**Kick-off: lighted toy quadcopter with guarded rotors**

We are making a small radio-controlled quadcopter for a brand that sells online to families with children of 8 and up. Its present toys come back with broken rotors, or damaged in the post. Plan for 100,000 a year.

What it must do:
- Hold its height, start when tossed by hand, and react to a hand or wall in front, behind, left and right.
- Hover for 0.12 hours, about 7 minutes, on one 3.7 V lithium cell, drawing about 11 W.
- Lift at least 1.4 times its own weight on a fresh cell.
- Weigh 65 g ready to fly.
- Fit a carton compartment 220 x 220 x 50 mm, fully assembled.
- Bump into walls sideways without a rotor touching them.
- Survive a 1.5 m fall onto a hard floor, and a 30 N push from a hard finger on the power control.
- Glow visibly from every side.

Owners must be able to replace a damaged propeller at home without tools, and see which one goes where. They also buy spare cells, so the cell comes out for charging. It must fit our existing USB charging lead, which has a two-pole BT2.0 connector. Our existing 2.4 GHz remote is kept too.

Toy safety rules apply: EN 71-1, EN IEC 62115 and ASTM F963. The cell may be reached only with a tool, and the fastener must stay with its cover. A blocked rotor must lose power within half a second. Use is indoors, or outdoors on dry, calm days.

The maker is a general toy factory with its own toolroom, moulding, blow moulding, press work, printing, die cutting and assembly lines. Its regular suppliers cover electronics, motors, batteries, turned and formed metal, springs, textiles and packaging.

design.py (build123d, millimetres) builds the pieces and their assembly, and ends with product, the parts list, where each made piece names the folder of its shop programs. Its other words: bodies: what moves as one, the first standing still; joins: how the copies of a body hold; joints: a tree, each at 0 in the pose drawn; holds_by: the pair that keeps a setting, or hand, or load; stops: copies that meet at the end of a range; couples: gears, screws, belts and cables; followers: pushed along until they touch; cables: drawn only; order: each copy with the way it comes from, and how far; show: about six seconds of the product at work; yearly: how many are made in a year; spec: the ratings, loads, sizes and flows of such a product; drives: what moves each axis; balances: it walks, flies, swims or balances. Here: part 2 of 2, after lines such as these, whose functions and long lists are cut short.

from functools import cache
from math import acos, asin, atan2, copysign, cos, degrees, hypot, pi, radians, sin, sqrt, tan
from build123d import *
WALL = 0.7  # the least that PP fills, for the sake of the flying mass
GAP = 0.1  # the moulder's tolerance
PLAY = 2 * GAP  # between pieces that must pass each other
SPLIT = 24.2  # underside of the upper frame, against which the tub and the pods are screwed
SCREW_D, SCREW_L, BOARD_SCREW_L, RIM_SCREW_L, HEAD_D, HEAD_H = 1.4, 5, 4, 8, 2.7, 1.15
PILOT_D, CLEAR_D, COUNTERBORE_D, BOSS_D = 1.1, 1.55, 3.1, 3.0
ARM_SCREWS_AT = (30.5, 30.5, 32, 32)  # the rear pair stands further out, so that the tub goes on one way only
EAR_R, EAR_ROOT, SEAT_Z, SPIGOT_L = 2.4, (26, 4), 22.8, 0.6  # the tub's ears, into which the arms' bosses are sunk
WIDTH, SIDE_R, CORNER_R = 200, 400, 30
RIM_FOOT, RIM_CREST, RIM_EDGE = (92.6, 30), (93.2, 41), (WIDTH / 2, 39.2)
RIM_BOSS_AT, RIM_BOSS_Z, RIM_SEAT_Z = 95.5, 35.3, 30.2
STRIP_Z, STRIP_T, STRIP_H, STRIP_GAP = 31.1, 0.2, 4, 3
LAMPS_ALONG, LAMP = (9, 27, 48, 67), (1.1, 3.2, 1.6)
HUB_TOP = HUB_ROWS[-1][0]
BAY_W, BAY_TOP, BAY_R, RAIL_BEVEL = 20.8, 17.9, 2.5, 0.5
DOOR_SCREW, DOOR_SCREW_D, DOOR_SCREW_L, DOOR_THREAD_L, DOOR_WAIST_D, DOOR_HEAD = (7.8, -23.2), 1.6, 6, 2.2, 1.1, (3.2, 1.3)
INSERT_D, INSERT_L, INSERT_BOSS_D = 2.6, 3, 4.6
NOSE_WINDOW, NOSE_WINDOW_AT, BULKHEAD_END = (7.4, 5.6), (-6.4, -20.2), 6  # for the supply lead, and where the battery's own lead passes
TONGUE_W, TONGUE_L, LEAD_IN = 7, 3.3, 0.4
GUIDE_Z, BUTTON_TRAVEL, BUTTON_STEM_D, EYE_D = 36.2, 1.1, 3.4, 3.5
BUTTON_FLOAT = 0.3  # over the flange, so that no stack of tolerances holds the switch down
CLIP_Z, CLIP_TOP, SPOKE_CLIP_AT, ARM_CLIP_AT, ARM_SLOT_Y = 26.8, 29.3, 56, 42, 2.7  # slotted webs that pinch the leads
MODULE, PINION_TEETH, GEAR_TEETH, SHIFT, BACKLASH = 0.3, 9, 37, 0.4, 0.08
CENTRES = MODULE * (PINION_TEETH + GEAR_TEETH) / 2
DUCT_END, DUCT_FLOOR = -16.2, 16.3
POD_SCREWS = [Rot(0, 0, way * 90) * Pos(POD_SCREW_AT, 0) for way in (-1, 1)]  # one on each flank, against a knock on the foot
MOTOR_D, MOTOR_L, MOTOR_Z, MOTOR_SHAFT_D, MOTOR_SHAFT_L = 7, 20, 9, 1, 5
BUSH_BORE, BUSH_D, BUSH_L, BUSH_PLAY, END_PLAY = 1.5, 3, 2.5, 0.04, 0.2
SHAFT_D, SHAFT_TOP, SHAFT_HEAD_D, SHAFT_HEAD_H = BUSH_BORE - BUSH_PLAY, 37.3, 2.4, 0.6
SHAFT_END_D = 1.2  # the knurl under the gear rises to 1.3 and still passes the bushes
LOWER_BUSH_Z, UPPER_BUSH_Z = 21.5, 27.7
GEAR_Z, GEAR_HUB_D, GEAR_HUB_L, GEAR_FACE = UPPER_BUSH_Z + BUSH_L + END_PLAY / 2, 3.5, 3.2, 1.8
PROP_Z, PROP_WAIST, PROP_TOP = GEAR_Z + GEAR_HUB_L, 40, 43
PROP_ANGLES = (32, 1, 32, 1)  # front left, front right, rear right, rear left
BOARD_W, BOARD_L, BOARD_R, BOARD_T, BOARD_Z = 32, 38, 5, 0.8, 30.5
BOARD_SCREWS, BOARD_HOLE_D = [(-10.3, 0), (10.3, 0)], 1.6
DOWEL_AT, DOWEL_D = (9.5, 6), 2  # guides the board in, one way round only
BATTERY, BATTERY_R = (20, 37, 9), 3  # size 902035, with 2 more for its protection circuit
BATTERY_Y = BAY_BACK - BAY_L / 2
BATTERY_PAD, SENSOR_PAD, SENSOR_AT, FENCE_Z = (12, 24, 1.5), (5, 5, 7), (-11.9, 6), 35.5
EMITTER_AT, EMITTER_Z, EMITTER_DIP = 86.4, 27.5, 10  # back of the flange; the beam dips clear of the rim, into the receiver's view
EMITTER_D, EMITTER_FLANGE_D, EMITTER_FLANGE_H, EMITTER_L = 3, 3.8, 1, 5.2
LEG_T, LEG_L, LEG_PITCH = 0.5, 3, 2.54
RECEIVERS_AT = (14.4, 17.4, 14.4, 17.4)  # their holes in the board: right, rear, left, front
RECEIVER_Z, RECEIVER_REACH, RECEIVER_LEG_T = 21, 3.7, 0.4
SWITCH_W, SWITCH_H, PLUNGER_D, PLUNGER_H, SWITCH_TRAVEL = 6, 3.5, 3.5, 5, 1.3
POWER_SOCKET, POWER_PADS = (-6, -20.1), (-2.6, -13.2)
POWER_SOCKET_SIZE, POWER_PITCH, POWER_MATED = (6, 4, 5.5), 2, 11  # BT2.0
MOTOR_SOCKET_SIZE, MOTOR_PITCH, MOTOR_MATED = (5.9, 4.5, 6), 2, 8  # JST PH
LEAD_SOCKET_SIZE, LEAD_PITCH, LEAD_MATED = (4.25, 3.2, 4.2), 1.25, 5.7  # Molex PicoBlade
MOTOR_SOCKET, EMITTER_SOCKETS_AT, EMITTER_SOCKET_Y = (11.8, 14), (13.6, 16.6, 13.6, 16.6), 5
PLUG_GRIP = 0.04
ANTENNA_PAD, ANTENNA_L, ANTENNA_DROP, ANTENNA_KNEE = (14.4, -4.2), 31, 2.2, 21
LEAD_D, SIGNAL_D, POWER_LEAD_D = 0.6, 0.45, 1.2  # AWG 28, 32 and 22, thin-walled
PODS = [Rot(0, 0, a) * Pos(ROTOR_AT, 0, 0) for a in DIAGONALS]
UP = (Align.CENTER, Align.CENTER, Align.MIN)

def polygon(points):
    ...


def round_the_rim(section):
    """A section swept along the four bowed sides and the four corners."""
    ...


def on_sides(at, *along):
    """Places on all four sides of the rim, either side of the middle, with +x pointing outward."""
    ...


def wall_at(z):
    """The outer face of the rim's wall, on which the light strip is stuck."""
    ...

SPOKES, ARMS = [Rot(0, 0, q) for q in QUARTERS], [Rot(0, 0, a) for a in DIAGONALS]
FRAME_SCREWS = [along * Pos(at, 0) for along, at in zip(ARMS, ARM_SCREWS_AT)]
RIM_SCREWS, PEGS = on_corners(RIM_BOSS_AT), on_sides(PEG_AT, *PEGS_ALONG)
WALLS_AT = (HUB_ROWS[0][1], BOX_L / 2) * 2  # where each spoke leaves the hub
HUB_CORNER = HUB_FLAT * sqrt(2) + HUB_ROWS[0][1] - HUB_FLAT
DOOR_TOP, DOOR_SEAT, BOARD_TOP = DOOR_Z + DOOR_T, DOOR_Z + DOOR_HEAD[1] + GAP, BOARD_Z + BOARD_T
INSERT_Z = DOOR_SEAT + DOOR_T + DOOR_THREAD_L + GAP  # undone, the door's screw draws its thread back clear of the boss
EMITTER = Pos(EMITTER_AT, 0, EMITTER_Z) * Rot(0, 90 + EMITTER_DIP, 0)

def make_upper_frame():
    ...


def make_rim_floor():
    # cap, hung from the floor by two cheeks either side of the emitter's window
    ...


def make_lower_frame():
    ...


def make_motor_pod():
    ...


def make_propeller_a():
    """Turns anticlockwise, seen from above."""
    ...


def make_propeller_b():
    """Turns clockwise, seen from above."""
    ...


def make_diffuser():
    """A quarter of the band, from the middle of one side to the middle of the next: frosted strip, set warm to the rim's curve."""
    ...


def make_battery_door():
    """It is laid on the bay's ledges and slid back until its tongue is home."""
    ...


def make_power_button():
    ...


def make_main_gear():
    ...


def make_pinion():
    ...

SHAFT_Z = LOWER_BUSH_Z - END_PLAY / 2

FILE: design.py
@cache
def make_propeller_shaft():
    """Its head takes the thrust under the lower bush. The gear is pressed over a knurl down to the ground shoulder, which sets the end play"""
    with BuildPart() as shaft:
        with Locations((0, 0, SHAFT_Z - SHAFT_HEAD_H)):
            Cylinder(SHAFT_HEAD_D / 2, SHAFT_HEAD_H, align=UP)
        with Locations((0, 0, SHAFT_Z)):
            Cylinder(SHAFT_D / 2, GEAR_Z - SHAFT_Z, align=UP)
        with Locations((0, 0, GEAR_Z)):
            Cylinder(SHAFT_END_D / 2, SHAFT_TOP - GEAR_Z, align=UP)
        chamfer(shaft.edges().group_by(Axis.Z)[-1], 0.25)
        fillet(shaft.edges().group_by(Axis.Z)[0], 0.2)
    return shaft.part


def board_outline():
    with BuildSketch() as outline:
        RectangleRounded(BOARD_W, BOARD_L, BOARD_R)
    return outline.sketch


@cache
def make_flight_board():
    with BuildPart() as board:
        extrude(board_outline(), BOARD_T)
        with Locations(BOARD_SCREWS):
            Hole(BOARD_HOLE_D / 2)
        with Locations(DOWEL_AT):
            Hole((DOWEL_D + GAP) / 2)
    return board.part


def pad(width, length, thick):
    with BuildPart() as foam:
        with BuildSketch():
            RectangleRounded(width, length, 1)
        extrude(amount=thick)
    return foam.part


def make_battery_pad():
    return pad(*BATTERY_PAD)


def make_sensor_pad():
    return pad(*SENSOR_PAD)


# ---- Bought parts
def make_motor():
    with BuildPart() as can:
        Cylinder(MOTOR_D / 2, MOTOR_L, align=UP)
        fillet(can.edges().filter_by(GeomType.CIRCLE), 0.3)
        with Locations((0, 0, MOTOR_L)):
            Cylinder(1.2, 0.5, align=UP)
        with Locations((0, 0, 2)):
            Cylinder(MOTOR_SHAFT_D / 2 + 0.02, MOTOR_L, align=UP, mode=Mode.SUBTRACT)
    return can.part


def make_motor_rotor():
    with BuildPart() as rotor:
        with Locations((0, 0, 2.1)):
            Cylinder(MOTOR_SHAFT_D / 2, MOTOR_L + MOTOR_SHAFT_L - 2.1, align=UP)
    return rotor.part


def make_bush():
    with BuildPart() as bush:
        Cylinder(BUSH_D / 2, BUSH_L, align=UP)
        chamfer(bush.edges().filter_by(GeomType.CIRCLE), 0.1)
        Hole(BUSH_BORE / 2)
    return bush.part


def make_screw(length=SCREW_L):
    with BuildPart() as screw:
        with BuildSketch(Plane.XZ):
            Polygon((0, -length), (0.15, -length), (SCREW_D / 2, 0.8 * SCREW_D - length), (SCREW_D / 2, 0), (HEAD_D / 2, 0), (HEAD_D / 2, HEAD_H / 2), (HEAD_D / 2 - 0.4, HEAD_H), (0, HEAD_H), align=None)
        revolve(axis=Axis.Z)
        with Locations((0, 0, HEAD_H)):
            with PolarLocations(0, 2, 0, 180):
                Box(SCREW_D, 0.35, HEAD_H, mode=Mode.SUBTRACT)
    return screw.part


def make_board_screw():
    return make_screw(BOARD_SCREW_L)


def make_rim_screw():
    return make_screw(RIM_SCREW_L)


def make_door_screw():
    """Captive: its thread is turned once through the door's neck, in which the waist then runs free."""
    (d, h), thread, tip = DOOR_HEAD, DOOR_SCREW_D / 2, -DOOR_SCREW_L
    with BuildPart() as screw:
        with BuildSketch(Plane.XZ):
            Polygon((0, tip), (thread - 0.2, tip), (thread, tip + 0.2), (thread, tip + DOOR_THREAD_L), (DOOR_WAIST_D / 2, tip + DOOR_THREAD_L), (DOOR_WAIST_D / 2, 0), (d / 2, 0), (d / 2, h / 2), (d / 2 - 0.6, h), (0, h), align=None)
        revolve(axis=Axis.Z)
        with Locations((0, 0, h)):
            with PolarLocations(0, 2, 0, 180):
                Box(DOOR_SCREW_D, 0.4, h, mode=Mode.SUBTRACT)
    return screw.part


def make_door_insert():
    with BuildPart() as insert:
        Cylinder(INSERT_D / 2, INSERT_L, align=(Align.CENTER, Align.CENTER, Align.MAX))
        Hole(DOOR_SCREW_D / 2)
    return insert.part


def make_battery():
    with BuildPart() as cell:
        Box(*BATTERY, align=UP)
        fillet(cell.edges().filter_by(Axis.Y), BATTERY_R)
        chamfer(cell.faces().filter_by(Plane.XZ).edges(), 1)
    return cell.part


def make_light_strip():
    """Flexible circuit, stuck on the rim's wall behind the pegs, its ends meeting at the front."""
    low, high, lamps_z = STRIP_Z, STRIP_Z + STRIP_H, STRIP_Z + STRIP_H * 0.65
    with BuildPart() as strip:
        add(round_the_rim(polygon([(wall_at(low), low), (wall_at(low) + STRIP_T, low), (wall_at(high) + STRIP_T, high), (wall_at(high), high)])))
        with Locations((0, -wall_at(low), low)):
            Box(STRIP_GAP, 2, 3 * STRIP_H, mode=Mode.SUBTRACT)
        with Locations(on_sides(wall_at(lamps_z) + STRIP_T / 2, *LAMPS_ALONG)):
            with Locations((0, 0, lamps_z)):
                Box(*LAMP, align=(Align.MIN, Align.CENTER, Align.CENTER))
    return strip.part


def lamp(legs, leg_t, leg_l):
    """A leaded infrared part in the 3 mm lamp's case: flange on z = 0, lens toward +z."""
    with BuildPart() as part:
        Cylinder(EMITTER_D / 2, EMITTER_L, align=UP)
        fillet(part.edges().group_by(Axis.Z)[-1], EMITTER_D / 2 - 0.2)
        Cylinder(EMITTER_FLANGE_D / 2, EMITTER_FLANGE_H, align=UP)
        with GridLocations(0, LEG_PITCH / (legs - 1), 1, legs):
            Box(leg_t, leg_t, leg_l, align=(Align.CENTER, Align.CENTER, Align.MAX))
    return part.part


def make_infrared_emitter():
    return lamp(2, LEG_T, LEG_L)


def make_infrared_receiver():
    """It hangs from the board on bent legs. They go on through the board, like the sockets' pins"""
    with BuildPart() as receiver:
        add(lamp(3, RECEIVER_LEG_T, RECEIVER_REACH + RECEIVER_LEG_T / 2))
        with Locations((0, 0, -RECEIVER_REACH)):
            with GridLocations(0, LEG_PITCH / 2, 1, 3):
                Box(BOARD_Z - RECEIVER_Z, RECEIVER_LEG_T, RECEIVER_LEG_T, align=(Align.MAX, Align.CENTER, Align.CENTER))
    return receiver.part


def make_antenna():
    """A quarter wave of wire that lies in the right spoke."""
    knee = (ANTENNA_KNEE - ANTENNA_PAD[0], -ANTENNA_PAD[1])
    tip = knee[0] + ANTENNA_L - ANTENNA_DROP - hypot(*knee)
    with BuildPart() as wire:
        with BuildLine():
            FilletPolyline((0, 0, 0), (0, 0, -ANTENNA_DROP), (*knee, -ANTENNA_DROP), (tip, knee[1], -ANTENNA_DROP), radius=3 * LEAD_D)
        with BuildSketch():
            Circle(LEAD_D / 2)
        sweep()
    return wire.part


def make_switch():
    with BuildPart() as case:
        Box(SWITCH_W, SWITCH_W, SWITCH_H, align=UP)
        with Locations((0, 0, 1)):
            Cylinder(PLUNGER_D / 2 + 0.05, SWITCH_H, align=UP, mode=Mode.SUBTRACT)
    return case.part


def make_switch_plunger():
    with BuildPart() as plunger:
        with Locations((0, 0, 1 + SWITCH_TRAVEL)):
            Cylinder(PLUNGER_D / 2, PLUNGER_H - 1 - SWITCH_TRAVEL, align=UP)
    return plunger.part


def plug(size, mated, less=0):
    """The plug as it stands in its socket, with the rib that keys it."""
    width, depth, height = size
    with BuildPart() as housing:
        with Locations((0, 0, 1)):
            Box(width - 1 - less, depth - 1 - less, height - 1, align=UP)
            with Locations((0, -depth / 4)):
                Box(1, depth / 2, height - 1, align=UP)
        with Locations((0, 0, height)):
            Box(width, depth, mated - height, align=UP)
    return housing.part


def socket(size, mated):
    with BuildPart() as housing:
        Box(*size, align=UP)
        add(plug(size, mated, PLUG_GRIP), mode=Mode.SUBTRACT)
    return housing.part


FROM_BELOW = Rot(180, 0, 0)
MOTOR_SOCKETS = [Pos(copysign(MOTOR_SOCKET[0], pod.position.X), copysign(MOTOR_SOCKET[1], pod.position.Y), BOARD_Z) * Rot(0, 0, 180 * (pod.position.X < 0)) * FROM_BELOW for pod in PODS]
EMITTER_SOCKETS = [along * Pos(at, EMITTER_SOCKET_Y, BOARD_Z) * Rot(0, 0, -90) * FROM_BELOW for along, at in zip(SPOKES, EMITTER_SOCKETS_AT)]
LEAD_SOCKETS = [*EMITTER_SOCKETS, Pos(-EMITTER_SOCKET_Y, -EMITTER_SOCKETS_AT[3], BOARD_Z) * FROM_BELOW]  # the last is the light strip's
BATTERY_SOCKET = Pos(*POWER_SOCKET, DOOR_TOP + POWER_SOCKET_SIZE[1] / 2) * Rot(0, 90, 0) * Rot(0, 0, 90)
MOTORS = [pod * Pos(-CENTRES, 0, MOTOR_Z) for pod in PODS]
RECEIVERS = [along * Pos(at + RECEIVER_REACH, 0, RECEIVER_Z) * Rot(0, 90, 0) for along, at in zip(SPOKES, RECEIVERS_AT)]

if __name__ == "__main__":
    screw, rim_screw, bush = make_screw(), make_rim_screw(), make_bush()
    motor, motor_rotor, emitter, receiver = make_motor(), make_motor_rotor(), make_infrared_emitter(), make_infrared_receiver()
    motor_socket, motor_plug = socket(MOTOR_SOCKET_SIZE, MOTOR_MATED), plug(MOTOR_SOCKET_SIZE, MOTOR_MATED)
    lead_socket, lead_plug = socket(LEAD_SOCKET_SIZE, LEAD_MATED), plug(LEAD_SOCKET_SIZE, LEAD_MATED)
    assembly = Compound(children=[
        Location() * make_upper_frame(),  # Upper frame-1
        Location() * make_lower_frame(),  # Lower frame-1
        Location() * make_rim_floor(),  # Rim floor-1
        *[place * make_diffuser() for place in SPOKES],  # Diffuser
        Location() * make_light_strip(),  # Light strip-1
        Location() * make_battery_door(),  # Battery door-1
        Location() * make_power_button(),  # Power button-1
        *[pod * make_motor_pod() for pod in PODS],  # Motor pod
        *[place * motor for place in MOTORS],  # Motor
        *[place * motor_rotor for place in MOTORS],  # Motor rotor
        *[pod * Pos(-CENTRES, 0, 0) * make_pinion() for pod in PODS],  # Pinion
        *[pod * make_main_gear() for pod in PODS],  # Main gear
        *[pod * make_propeller_shaft() for pod in PODS],  # Propeller shaft
        *[pod * Pos(0, 0, z) * bush for z in (LOWER_BUSH_Z, UPPER_BUSH_Z) for pod in PODS],  # Bush
        *[Location(PODS[k].position, PROP_ANGLES[k]) * make_propeller_a() for k in (1, 3)],  # Propeller A
        *[Location(PODS[k].position, PROP_ANGLES[k]) * make_propeller_b() for k in (0, 2)],  # Propeller B
        Pos(0, 0, BOARD_Z) * make_flight_board(),  # Flight board-1
        Pos(0, 0, BOARD_TOP) * make_switch(),  # Switch-1
        Pos(0, 0, BOARD_TOP) * make_switch_plunger(),  # Switch plunger-1
        Pos(*SENSOR_AT, HUB_TOP - WALL - SENSOR_PAD[2]) * make_sensor_pad(),  # Sensor pad-1
        Pos(*ANTENNA_PAD, BOARD_Z) * make_antenna(),  # Antenna-1
        *[place * motor_socket for place in MOTOR_SOCKETS],  # Motor socket
        *[place * motor_plug for place in MOTOR_SOCKETS],  # Motor plug
        *[place * lead_socket for place in LEAD_SOCKETS],  # Lead socket
        *[place * lead_plug for place in LEAD_SOCKETS],  # Lead plug
        BATTERY_SOCKET * socket(POWER_SOCKET_SIZE, POWER_MATED),  # Battery socket-1
        BATTERY_SOCKET * plug(POWER_SOCKET_SIZE, POWER_MATED),  # Battery plug-1
        *[place * EMITTER * emitter for place in SPOKES],  # Infrared emitter
        *[place * receiver for place in RECEIVERS],  # Infrared receiver
        Pos(0, BATTERY_Y, DOOR_TOP) * make_battery(),  # Battery-1
        Pos(0, BATTERY_Y, DOOR_TOP + BATTERY[2]) * make_battery_pad(),  # Battery pad-1
        *[place * Pos(0, 0, SEAT_Z) * FROM_BELOW * screw for place in FRAME_SCREWS],  # Screw
        *[pod * place * Pos(0, 0, SPLIT - WALL) * FROM_BELOW * screw for pod in PODS for place in POD_SCREWS],  # Screw
        *[place * Pos(0, 0, RIM_SEAT_Z) * FROM_BELOW * rim_screw for place in RIM_SCREWS],  # Rim screw
        *[Pos(*at, BOARD_Z) * FROM_BELOW * make_board_screw() for at in BOARD_SCREWS],  # Board screw
        Pos(*DOOR_SCREW, INSERT_Z) * FROM_BELOW * make_door_insert(),  # Door insert-1
        Pos(*DOOR_SCREW, DOOR_SEAT) * FROM_BELOW * make_door_screw(),  # Door screw-1
    ])


def lead(colour, d, *stops):
    """A wire through stops of (place, point, direction), each in the coordinates of its place."""
    through = []
    for place, point, way in stops:
        at = (place * Pos(*point)).position
        heading = ((place * Pos(Vector(point) + Vector(way))).position - at).normalized()
        through.append(["frame", [round(v, 2) for v in at], [round(v, 3) for v in heading]])
    return {"d": d, "finish": f"{colour} plastic", "through": through}


HERE, INWARD, OUTWARD, RISE, FALL = Location(), (-1, 0, 0), (1, 0, 0), (0, 0, 1), (0, 0, -1)
LEAD_Z = CLIP_Z + 0.7  # where the leads lie in their clips


def into(socket_place, pole, mated, came_from):
    """The last two stops of a lead: the bottom of its loop under the plug, and the plug."""
    end = (socket_place * Pos(pole, 0, mated)).position
    way = Vector(end.X - came_from.position.X, end.Y - came_from.position.Y).normalized()
    return (HERE, end - way * 2 - Vector(0, 0, 2), way), (HERE, end, RISE)


def motor_lead(k, side, colour):
    pod, along, beside = PODS[k], ARMS[k], side * LEAD_D / 2
    slot = -CENTRES - MOTOR_D / 2 - 1
    return lead(colour, LEAD_D, (pod, (slot + 4, beside, MOTOR_Z), FALL), (pod, (slot + 2, beside, MOTOR_Z - 2), INWARD), (pod, (slot, beside, MOTOR_Z), RISE), (pod, (slot, beside, SPLIT - 1), RISE),
                (pod, (DUCT_END, beside, LEAD_Z), INWARD), (along, (ARM_CLIP_AT, beside, LEAD_Z), INWARD), (along, (ARM_SCREWS_AT[k] + 0.5, BOSS_D / 2 + 0.8 + beside, LEAD_Z), (-1, 0.2, 0)),
                (along, (HUB_CORNER - WALL / 2, ARM_SLOT_Y + beside, LEAD_Z - 1), (-1, 0, -0.7)), *into(MOTOR_SOCKETS[k], side * MOTOR_PITCH / 2, MOTOR_MATED, along * Pos(HUB_CORNER, ARM_SLOT_Y)))


def through_spoke(k, side, z):
    return [(SPOKES[k], (at, side * SIGNAL_D / 2, z), INWARD) for at in (SPOKE_CLIP_AT, WALLS_AT[k] - WALL / 2)]


def emitter_lead(k, side, colour):
    start = (SPOKES[k] * EMITTER, (0, side * LEG_PITCH / 2, -LEG_L), FALL)
    return lead(colour, SIGNAL_D, start, *through_spoke(k, side, LEAD_Z), *into(EMITTER_SOCKETS[k], side * LEAD_PITCH / 2, LEAD_MATED, SPOKES[k] * Pos(WALLS_AT[k], 0)))


def strip_lead(side, colour):
    along, beside = SPOKES[3], side * (EMITTER_D / 2 + WALL + 0.55)
    return lead(colour, SIGNAL_D, (along, (wall_at(STRIP_Z), side * (STRIP_GAP / 2 + 0.5), STRIP_Z + 0.3), (-1, 0, -0.2)), (along, (EMITTER_AT + 2, beside, RIM_FOOT[1]), INWARD), (along, (EMITTER_AT - 2, beside, RIM_FOOT[1]), INWARD),
                *through_spoke(3, side, LEAD_Z + 1), *into(LEAD_SOCKETS[-1], side * LEAD_PITCH / 2, LEAD_MATED, along * Pos(WALLS_AT[3], 0)))


POWER_Z, POWER_BEND = BATTERY_SOCKET.position.Z, 3 * POWER_LEAD_D


def battery_lead(side, colour):
    """From the cell's end, round the bulkhead and down into the plug."""
    start = (BULKHEAD_END + 2.3 - side * POWER_LEAD_D * 0.6, BATTERY_Y - BATTERY[1] / 2, BAY_TOP - 3.5)
    end = (POWER_SOCKET[0] + POWER_MATED, POWER_SOCKET[1] + side * POWER_PITCH / 2, POWER_Z)
    return lead(colour, POWER_LEAD_D, (HERE, start, (0, -1, -0.5)), (HERE, end, (-1, -0.4, -0.2)))


def supply_lead(side, colour):
    """From the socket up through the bay's roof to the board."""
    x, y = POWER_SOCKET[0] - POWER_BEND, POWER_SOCKET[1] + side * POWER_PITCH / 2
    pad_x = POWER_PADS[0] + side * POWER_PITCH / 2
    return lead(colour, POWER_LEAD_D, (HERE, (POWER_SOCKET[0], y, POWER_Z), INWARD), (HERE, (x, y, POWER_Z + POWER_BEND), RISE), (HERE, (x + 1, y, BAY_TOP), (0.4, 0.1, 1)),
                (HERE, (pad_x - 2, POWER_PADS[1] - 2, RECEIVER_Z + 0.5), (1, 1, 0.8)), (HERE, (pad_x, POWER_PADS[1], BOARD_Z - 4), RISE), (HERE, (pad_x, POWER_PADS[1], BOARD_Z), RISE))


def copies(name, *numbers):
    return [f"{name}-{n}" for n in numbers]


def put(names, way, travel):
    return {"put": names, "from": list(way), "travel": travel}


def made(name, material, finish):
    return {name: {"folder": name.lower().replace(" ", "_"), "material": material, "finish": finish}}


def bought(what, material, finish, grams):
    return {"bought": what, "material": material, "finish": finish, "grams": grams}


BLUE, BLACK = "#2b7bf5 plastic", "#303030 plastic"
ROTORS = ("front left", "front right", "rear right", "rear left")
PROPELLERS = ("Propeller B-1", "Propeller A-1", "Propeller B-2", "Propeller A-2")
SENSES = (-1, 1, -1, 1)  # diagonal rotors turn alike
FOUR, FIVE = (1, 2, 3, 4), (1, 2, 3, 4, 5)
RATIO = GEAR_TEETH / PINION_TEETH
# Two motors are wired to turn clockwise (red and blue leads) and two anticlockwise (white and black); they are listed as one kind
MOTOR = "coreless DC motor 720, 7 x 20, 3.7 V, 55000 rpm without load, 46000 rpm at 1 A, 1.5 A at most"
SWITCH = "tactile switch 6 x 6 x 5, 3.5 N, 12 V 50 mA, with a rubber return spring that makes contact at 0.8 of its 1.3 travel"

product = {
    "name": "Vortex sensing drone",
    "yearly": 100000,
    "pieces": {
        **made("Upper frame", "PP", BLUE),
        **made("Lower frame", "PP", BLUE),
        **made("Rim floor", "PP", BLUE),
        **made("Motor pod", "PP", BLUE),
        **made("Battery door", "PP", BLUE),
        **made("Power button", "PP", BLUE),
        **made("Diffuser", "PP", "#40e8e0 translucent plastic"),
        **made("Propeller A", "PP", BLACK),
        **made("Propeller B", "PP", BLACK),
        **made("Main gear", "acetal (POM)", "white plastic"),
        **made("Pinion", "PA6", "light grey plastic"),
        **made("Propeller shaft", "stainless steel 304", "stainless steel"),
        **made("Flight board", "FR4", "green plastic"),
        **made("Battery pad", "foam", "black foam"),
        **made("Sensor pad", "foam", "black foam"),
        "Motor": bought(MOTOR, "steel", "dark grey steel", 3.35),
        "Motor rotor": bought(MOTOR, "steel", "steel", 0.15),
        "Bush": bought("oil-filled sintered bronze bush 1.5 x 3 x 2.5", "sintered bronze", "bronze", 0.08),
        "Battery": bought("lithium polymer battery 902035, 3.7 V 450 mAh 25C, with protection circuit and thermistor", "aluminium", "silver", 12),  # the pack's own circuit reads the thermistor
        "Light strip": bought("self-adhesive flexible LED strip 4 mm, 32 blue-green lamps, 3.7 V 0.5 W", "polyimide", "white plastic", 1.1),
        "Infrared emitter": bought("infrared LED 3 mm, 940 nm, 20 mA, with its side and back blacked out", "epoxy", "dark grey plastic", 0.1),
        "Infrared receiver": bought("infrared receiver sensor 38 kHz, round head 3 mm, 3 V", "epoxy", "black plastic", 0.15),
        "Antenna": bought("wire antenna 2.4 GHz, 31 mm, insulated", "copper", "grey plastic", 0.04),
        "Switch": bought(SWITCH, "PA6", "black plastic", 0.2),
        "Switch plunger": bought(SWITCH, "PA6", "black plastic", 0.1),
        "Motor socket": bought("JST PH header B2B-PH-K-S, 2 poles, 2 A", "PA6", "ivory plastic", 0.1),
        "Motor plug": bought("JST PH plug PHR-2, 2 poles, 2 A", "PA6", "white plastic", 0.06),
        "Lead socket": bought("Molex PicoBlade header 53047-0210, 2 poles", "PA6", "ivory plastic", 0.05),
        "Lead plug": bought("Molex PicoBlade plug 51021-0200, 2 poles", "PA6", "white plastic", 0.03),
        "Battery socket": bought("BT2.0 battery socket, 2 poles, 9 A", "PA6", "ivory plastic", 0.12),
        "Battery plug": bought("BT2.0 battery plug, 2 poles, 9 A", "PA6", "white plastic", 0.08),
        "Screw": {"bought": f"TAPPING {SCREW_D}x{SCREW_L}"},
        "Rim screw": {"bought": f"TAPPING {SCREW_D}x{RIM_SCREW_L}"},
        "Board screw": {"bought": f"TAPPING {SCREW_D}x{BOARD_SCREW_L}"},
        "Door insert": {"bought": f"INSERT M{DOOR_SCREW_D}x{INSERT_L}"},
        "Door screw": {**bought(f"captive pan head screw M{DOOR_SCREW_D} x {DOOR_SCREW_L}, cross recess, waisted shank", "steel", "zinc steel", 0.12),
                       "threads": [{"male": True, "d": DOOR_SCREW_D, "pitch": 0.35, "from": [0, 0, DOOR_THREAD_L - DOOR_SCREW_L], "to": [0, 0, -DOOR_SCREW_L]}]},
    },
    "bodies": {
        "frame": ["Upper frame-1"],
        **{f"{name} rotor": [f"Propeller shaft-{n}", f"Main gear-{n}", PROPELLERS[n - 1]] for n, name in zip(FOUR, ROTORS)},
        **{f"{name} armature": [f"Motor rotor-{n}", f"Pinion-{n}"] for n, name in zip(FOUR, ROTORS)},
        "button": ["Power button-1"],
        "plunger": ["Switch plunger-1"],
    },
    "joins": [
        ["Rim floor-1", "Upper frame-1", "press"],  # its 28 pegs; a screw at each corner keeps it on
        ["Door insert-1", "Lower frame-1", "press"],  # set hot
        *[[f"Motor-{n}", f"Motor pod-{n}", "press"] for n in FOUR],
        *[[f"Bush-{n + more}", f"Motor pod-{n}", "press"] for n in FOUR for more in (0, 4)],
        *[[f"Pinion-{n}", f"Motor rotor-{n}", "press"] for n in FOUR],
        *[[copy, f"Propeller shaft-{n}", "press"] for n in FOUR for copy in (f"Main gear-{n}", PROPELLERS[n - 1])],
        *[[copy, "Flight board-1", "solder"] for copy in ("Switch-1", "Antenna-1", *copies("Infrared receiver", *FOUR), *copies("Motor socket", *FOUR), *copies("Lead socket", *FIVE))],
        # Plugs hold by their friction locks and contacts, and pull out by hand
        *[[f"Motor plug-{n}", f"Motor socket-{n}", "press"] for n in FOUR],
        *[[f"Lead plug-{n}", f"Lead socket-{n}", "press"] for n in FIVE],
        ["Battery plug-1", "Battery socket-1", "press"],
        ["Battery socket-1", "Battery door-1", "rests"],  # it hangs on the board's supply lead
        ["Battery pad-1", "Battery-1", "glue"],  # self-adhesive, and squeezed by 20%
        # The sensor's pad is dry, open-celled foam: it stands in its fence, and the board squeezes it over U5, whose port stays open.
        # The light strip's tape, a grade for PP, keeps it on the rim's wall; the floor and its pegs then shut it in.
        # Each emitter is pinched in its fork, and a rib in its cap shuts it in.
    ],
    "joints": [
        *[{"name": name, "type": "hinge", "on": "frame", "moves": f"{name} rotor", "at": [*pod.position][:2] + [GEAR_Z], "axis": [0, 0, sense]} for name, pod, sense in zip(ROTORS, PODS, SENSES)],
        *[{"name": f"{name} motor", "type": "hinge", "on": "frame", "moves": f"{name} armature", "at": [*place.position], "axis": [0, 0, sense]} for name, place, sense in zip(ROTORS, MOTORS, SENSES)],
        {"name": "button", "type": "slide", "on": "frame", "moves": "button", "at": [0, 0, GUIDE_Z], "axis": [0, 0, -1], "range": [-BUTTON_FLOAT, BUTTON_TRAVEL], "holds_by": "hand"},
        {"name": "plunger", "type": "slide", "on": "frame", "moves": "plunger", "at": [0, 0, BOARD_TOP + SWITCH_H], "axis": [0, 0, -1], "range": [0, SWITCH_TRAVEL], "holds_by": ["Switch-1", "Switch plunger-1"]},
    ],
    "followers": [{"joint": "plunger", "between": ["Switch plunger-1", "Power button-1"], "toward": -1}],
    "stops": [
        {"joint": "button", "at": -BUTTON_FLOAT, "between": ["Power button-1", "Upper frame-1"]},
        {"joint": "button", "at": BUTTON_TRAVEL, "between": ["Power button-1", "Flight board-1"]},  # the switch has made contact, and has travel to spare
    ],
    "couples": [{"follows": f"{name} motor", "drive": name, "ratio": -RATIO, "between": [f"Pinion-{n}", f"Main gear-{n}"]} for n, name in zip(FOUR, ROTORS)],
    # Each motor gives 0.57 mN m at 1 A and 0.88 mN m at 1.5 A; the gears pass on nine tenths of it.
    # Ribs and arm under a propeller cost 9% of its thrust. In hover it takes 1.8 mN m at 8800 rpm, and its motor 0.87 A.
    # On a charged cell, 3.9 V at the motor, it reaches 11000 rpm with 2.8 mN m and 1.3 A, and gives 0.32 N: the four lift over 1.5 times the weight.
    "drives": [{"joint": name, "by": [f"Motor-{n}", f"Motor rotor-{n}"], "rated": 0.0021, "peak": 0.0032, "speed": round(46000 / RATIO * 6), "brake": False} for n, name in zip(FOUR, ROTORS)],
    "balances": True,
    # VBAT: the battery, 3.7 V, 3.1 A in hover and 6.2 A at most, by its plug and the board's supply lead to J1. It is taken out and charged on the USB lead.
    #   Motors, 1.5 A each: Q1 to Q4, 2 A sockets J2 to J5, two leads along each arm.
    #     A shunt under each switch goes to U1's converter, whose watchdog ends the pulses that pass 1.5 A; after 0.1 s of that (a blocked rotor) U1 stops all four.
    #   Light strip, 0.14 A: Q5, socket J6, two leads in the front spoke.
    # +3V0: regulator U2 from VBAT, 3.0 V, 0.1 A: processor U1, radio U3 with its wire antenna, gyroscope U4, pressure sensor U5.
    #   Infrared emitters, 15 mA each, fired in turn: four outputs of U1, sockets D5 to D8, two leads in each spoke.
    #   Infrared receivers, one under each spoke, looking the same way as its emitter: one input of U1, soldered into J7 to J10.
    #   Power button: SW1 turns U2 on, and U1 keeps it on. At the next press, or if U1 hangs, the rail falls and Q1 to Q5 shut; the cell then gives under 10 uA.
    #   The remote's stop command turns Q1 to Q4 off; there are no brakes or encoders.
    # The supply lead is 25 longer than drawn, with its slack in the tub, so that socket and plug come out of the bay to be parted
    "cables": [
        *[motor_lead(k, side, colour) for k in range(4) for side, colour in zip((-1, 1), (("white", "black"), ("red", "blue"))[k % 2])],
        *[emitter_lead(k, side, colour) for k in range(4) for side, colour in ((-1, "black"), (1, "yellow"))],
        *[wire(side, colour) for wire in (strip_lead, battery_lead, supply_lead) for side, colour in ((-1, "red"), (1, "black"))],
    ],
    # Everything is built into the upper frame, which lies on its back but for gears and propellers. Floor and tub close it, with no lead fixed to them.
    "order": [
        {"put": ["Upper frame-1"]},
        *[{"group": f"pod {n}", "steps": [
            {"put": [f"Motor pod-{n}"]},
            put([f"Bush-{n}"], FALL, 30),
            put([f"Bush-{n + 4}"], RISE, 10),
            put([f"Motor-{n}", f"Motor rotor-{n}"], RISE, 30),
            put([f"Pinion-{n}"], RISE, 10),
        ]} for n in FOUR],
        *[put([f"@pod {n}"], FALL, 25) for n in FOUR],
        put(copies("Screw", *range(5, 13)), FALL, 30),
        put(copies("Propeller shaft", *FOUR), FALL, 45),
        put(copies("Main gear", *FOUR), RISE, 15),  # down to the shaft's shoulder, with an anvil under its head
        put(["Power button-1", "Sensor pad-1"], FALL, 25),
        {"group": "board", "steps": [
            {"put": ["Flight board-1"]},
            put(["Switch-1", "Switch plunger-1"], RISE, 15),
            put([*copies("Motor socket", *FOUR), *copies("Lead socket", *FIVE), *copies("Infrared receiver", *FOUR), "Antenna-1"], FALL, 15),
        ]},
        put(["@board"], FALL, 30),
        put(copies("Board screw", 1, 2), FALL, 20),
        put([*copies("Infrared emitter", *FOUR), "Light strip-1"], FALL, 15),
        put([*copies("Motor plug", *FOUR), *copies("Lead plug", *FIVE)], FALL, 15),  # and their leads are pressed into the clips
        put(copies("Diffuser", *FOUR), FALL, 15),
        put(["Rim floor-1"], FALL, 20),
        put(copies("Rim screw", *FOUR), FALL, 20),
        {"group": "tub", "steps": [{"put": ["Lower frame-1"]}, put(["Door insert-1"], FALL, 15)]},
        put(["@tub"], FALL, 20),  # the supply lead comes through the window in its bay
        put(copies("Screw", *FOUR), FALL, 30),
        {"group": "cell", "steps": [{"put": ["Battery-1"]}, put(["Battery pad-1"], RISE, 5)]},
        put(["@cell"], FALL, 20),
        {"group": "connector", "steps": [{"put": ["Battery socket-1"]}, put(["Battery plug-1"], OUTWARD, 10)]},
        put(["@connector"], FALL, 20),
        {"put": ["Battery door-1"], "path": [[0, -TONGUE_L - PLAY, 0], [0, 0, -20]]},
        put(["Door screw-1"], FALL, 15),
        put(list(PROPELLERS), RISE, 15),  # down onto the gears' hubs
    ],
    "show": [
        {"move": {"button": BUTTON_TRAVEL}, "seconds": 0.4},
        {"move": {"button": 0}, "light": True, "seconds": 0.4},
        {"move": {name: 360 for name in ROTORS}, "seconds": 1.2},  # spin up
        {"move": {name: 1800 for name in ROTORS}, "seconds": 2, "steady": True},  # hover
        {"move": dict(zip(ROTORS, (2880, 2400, 2880, 2400))), "seconds": 1, "steady": True},  # yaw: one diagonal runs faster
        {"move": dict(zip(ROTORS, (3480, 3000, 3960, 3480))), "seconds": 1, "steady": True},  # forward: the rear pair runs faster
    ],
    "spec": {
        "grams": 65, "size": [WIDTH, WIDTH, PROP_TOP], "volts": 3.7, "watts": 11, "run_hours": 0.12,
        "loads": [  # full thrust, which three blades bring evenly to each hub, and a hard finger on the button
            *[{"on": copy, "newtons": 0.32, "way": list(RISE), "at": [*pod.position][:2] + [PROP_WAIST]} for copy, pod in zip(PROPELLERS, PODS)],
            {"on": "Power button-1", "newtons": 30, "way": list(FALL)},
        ],
    },
}
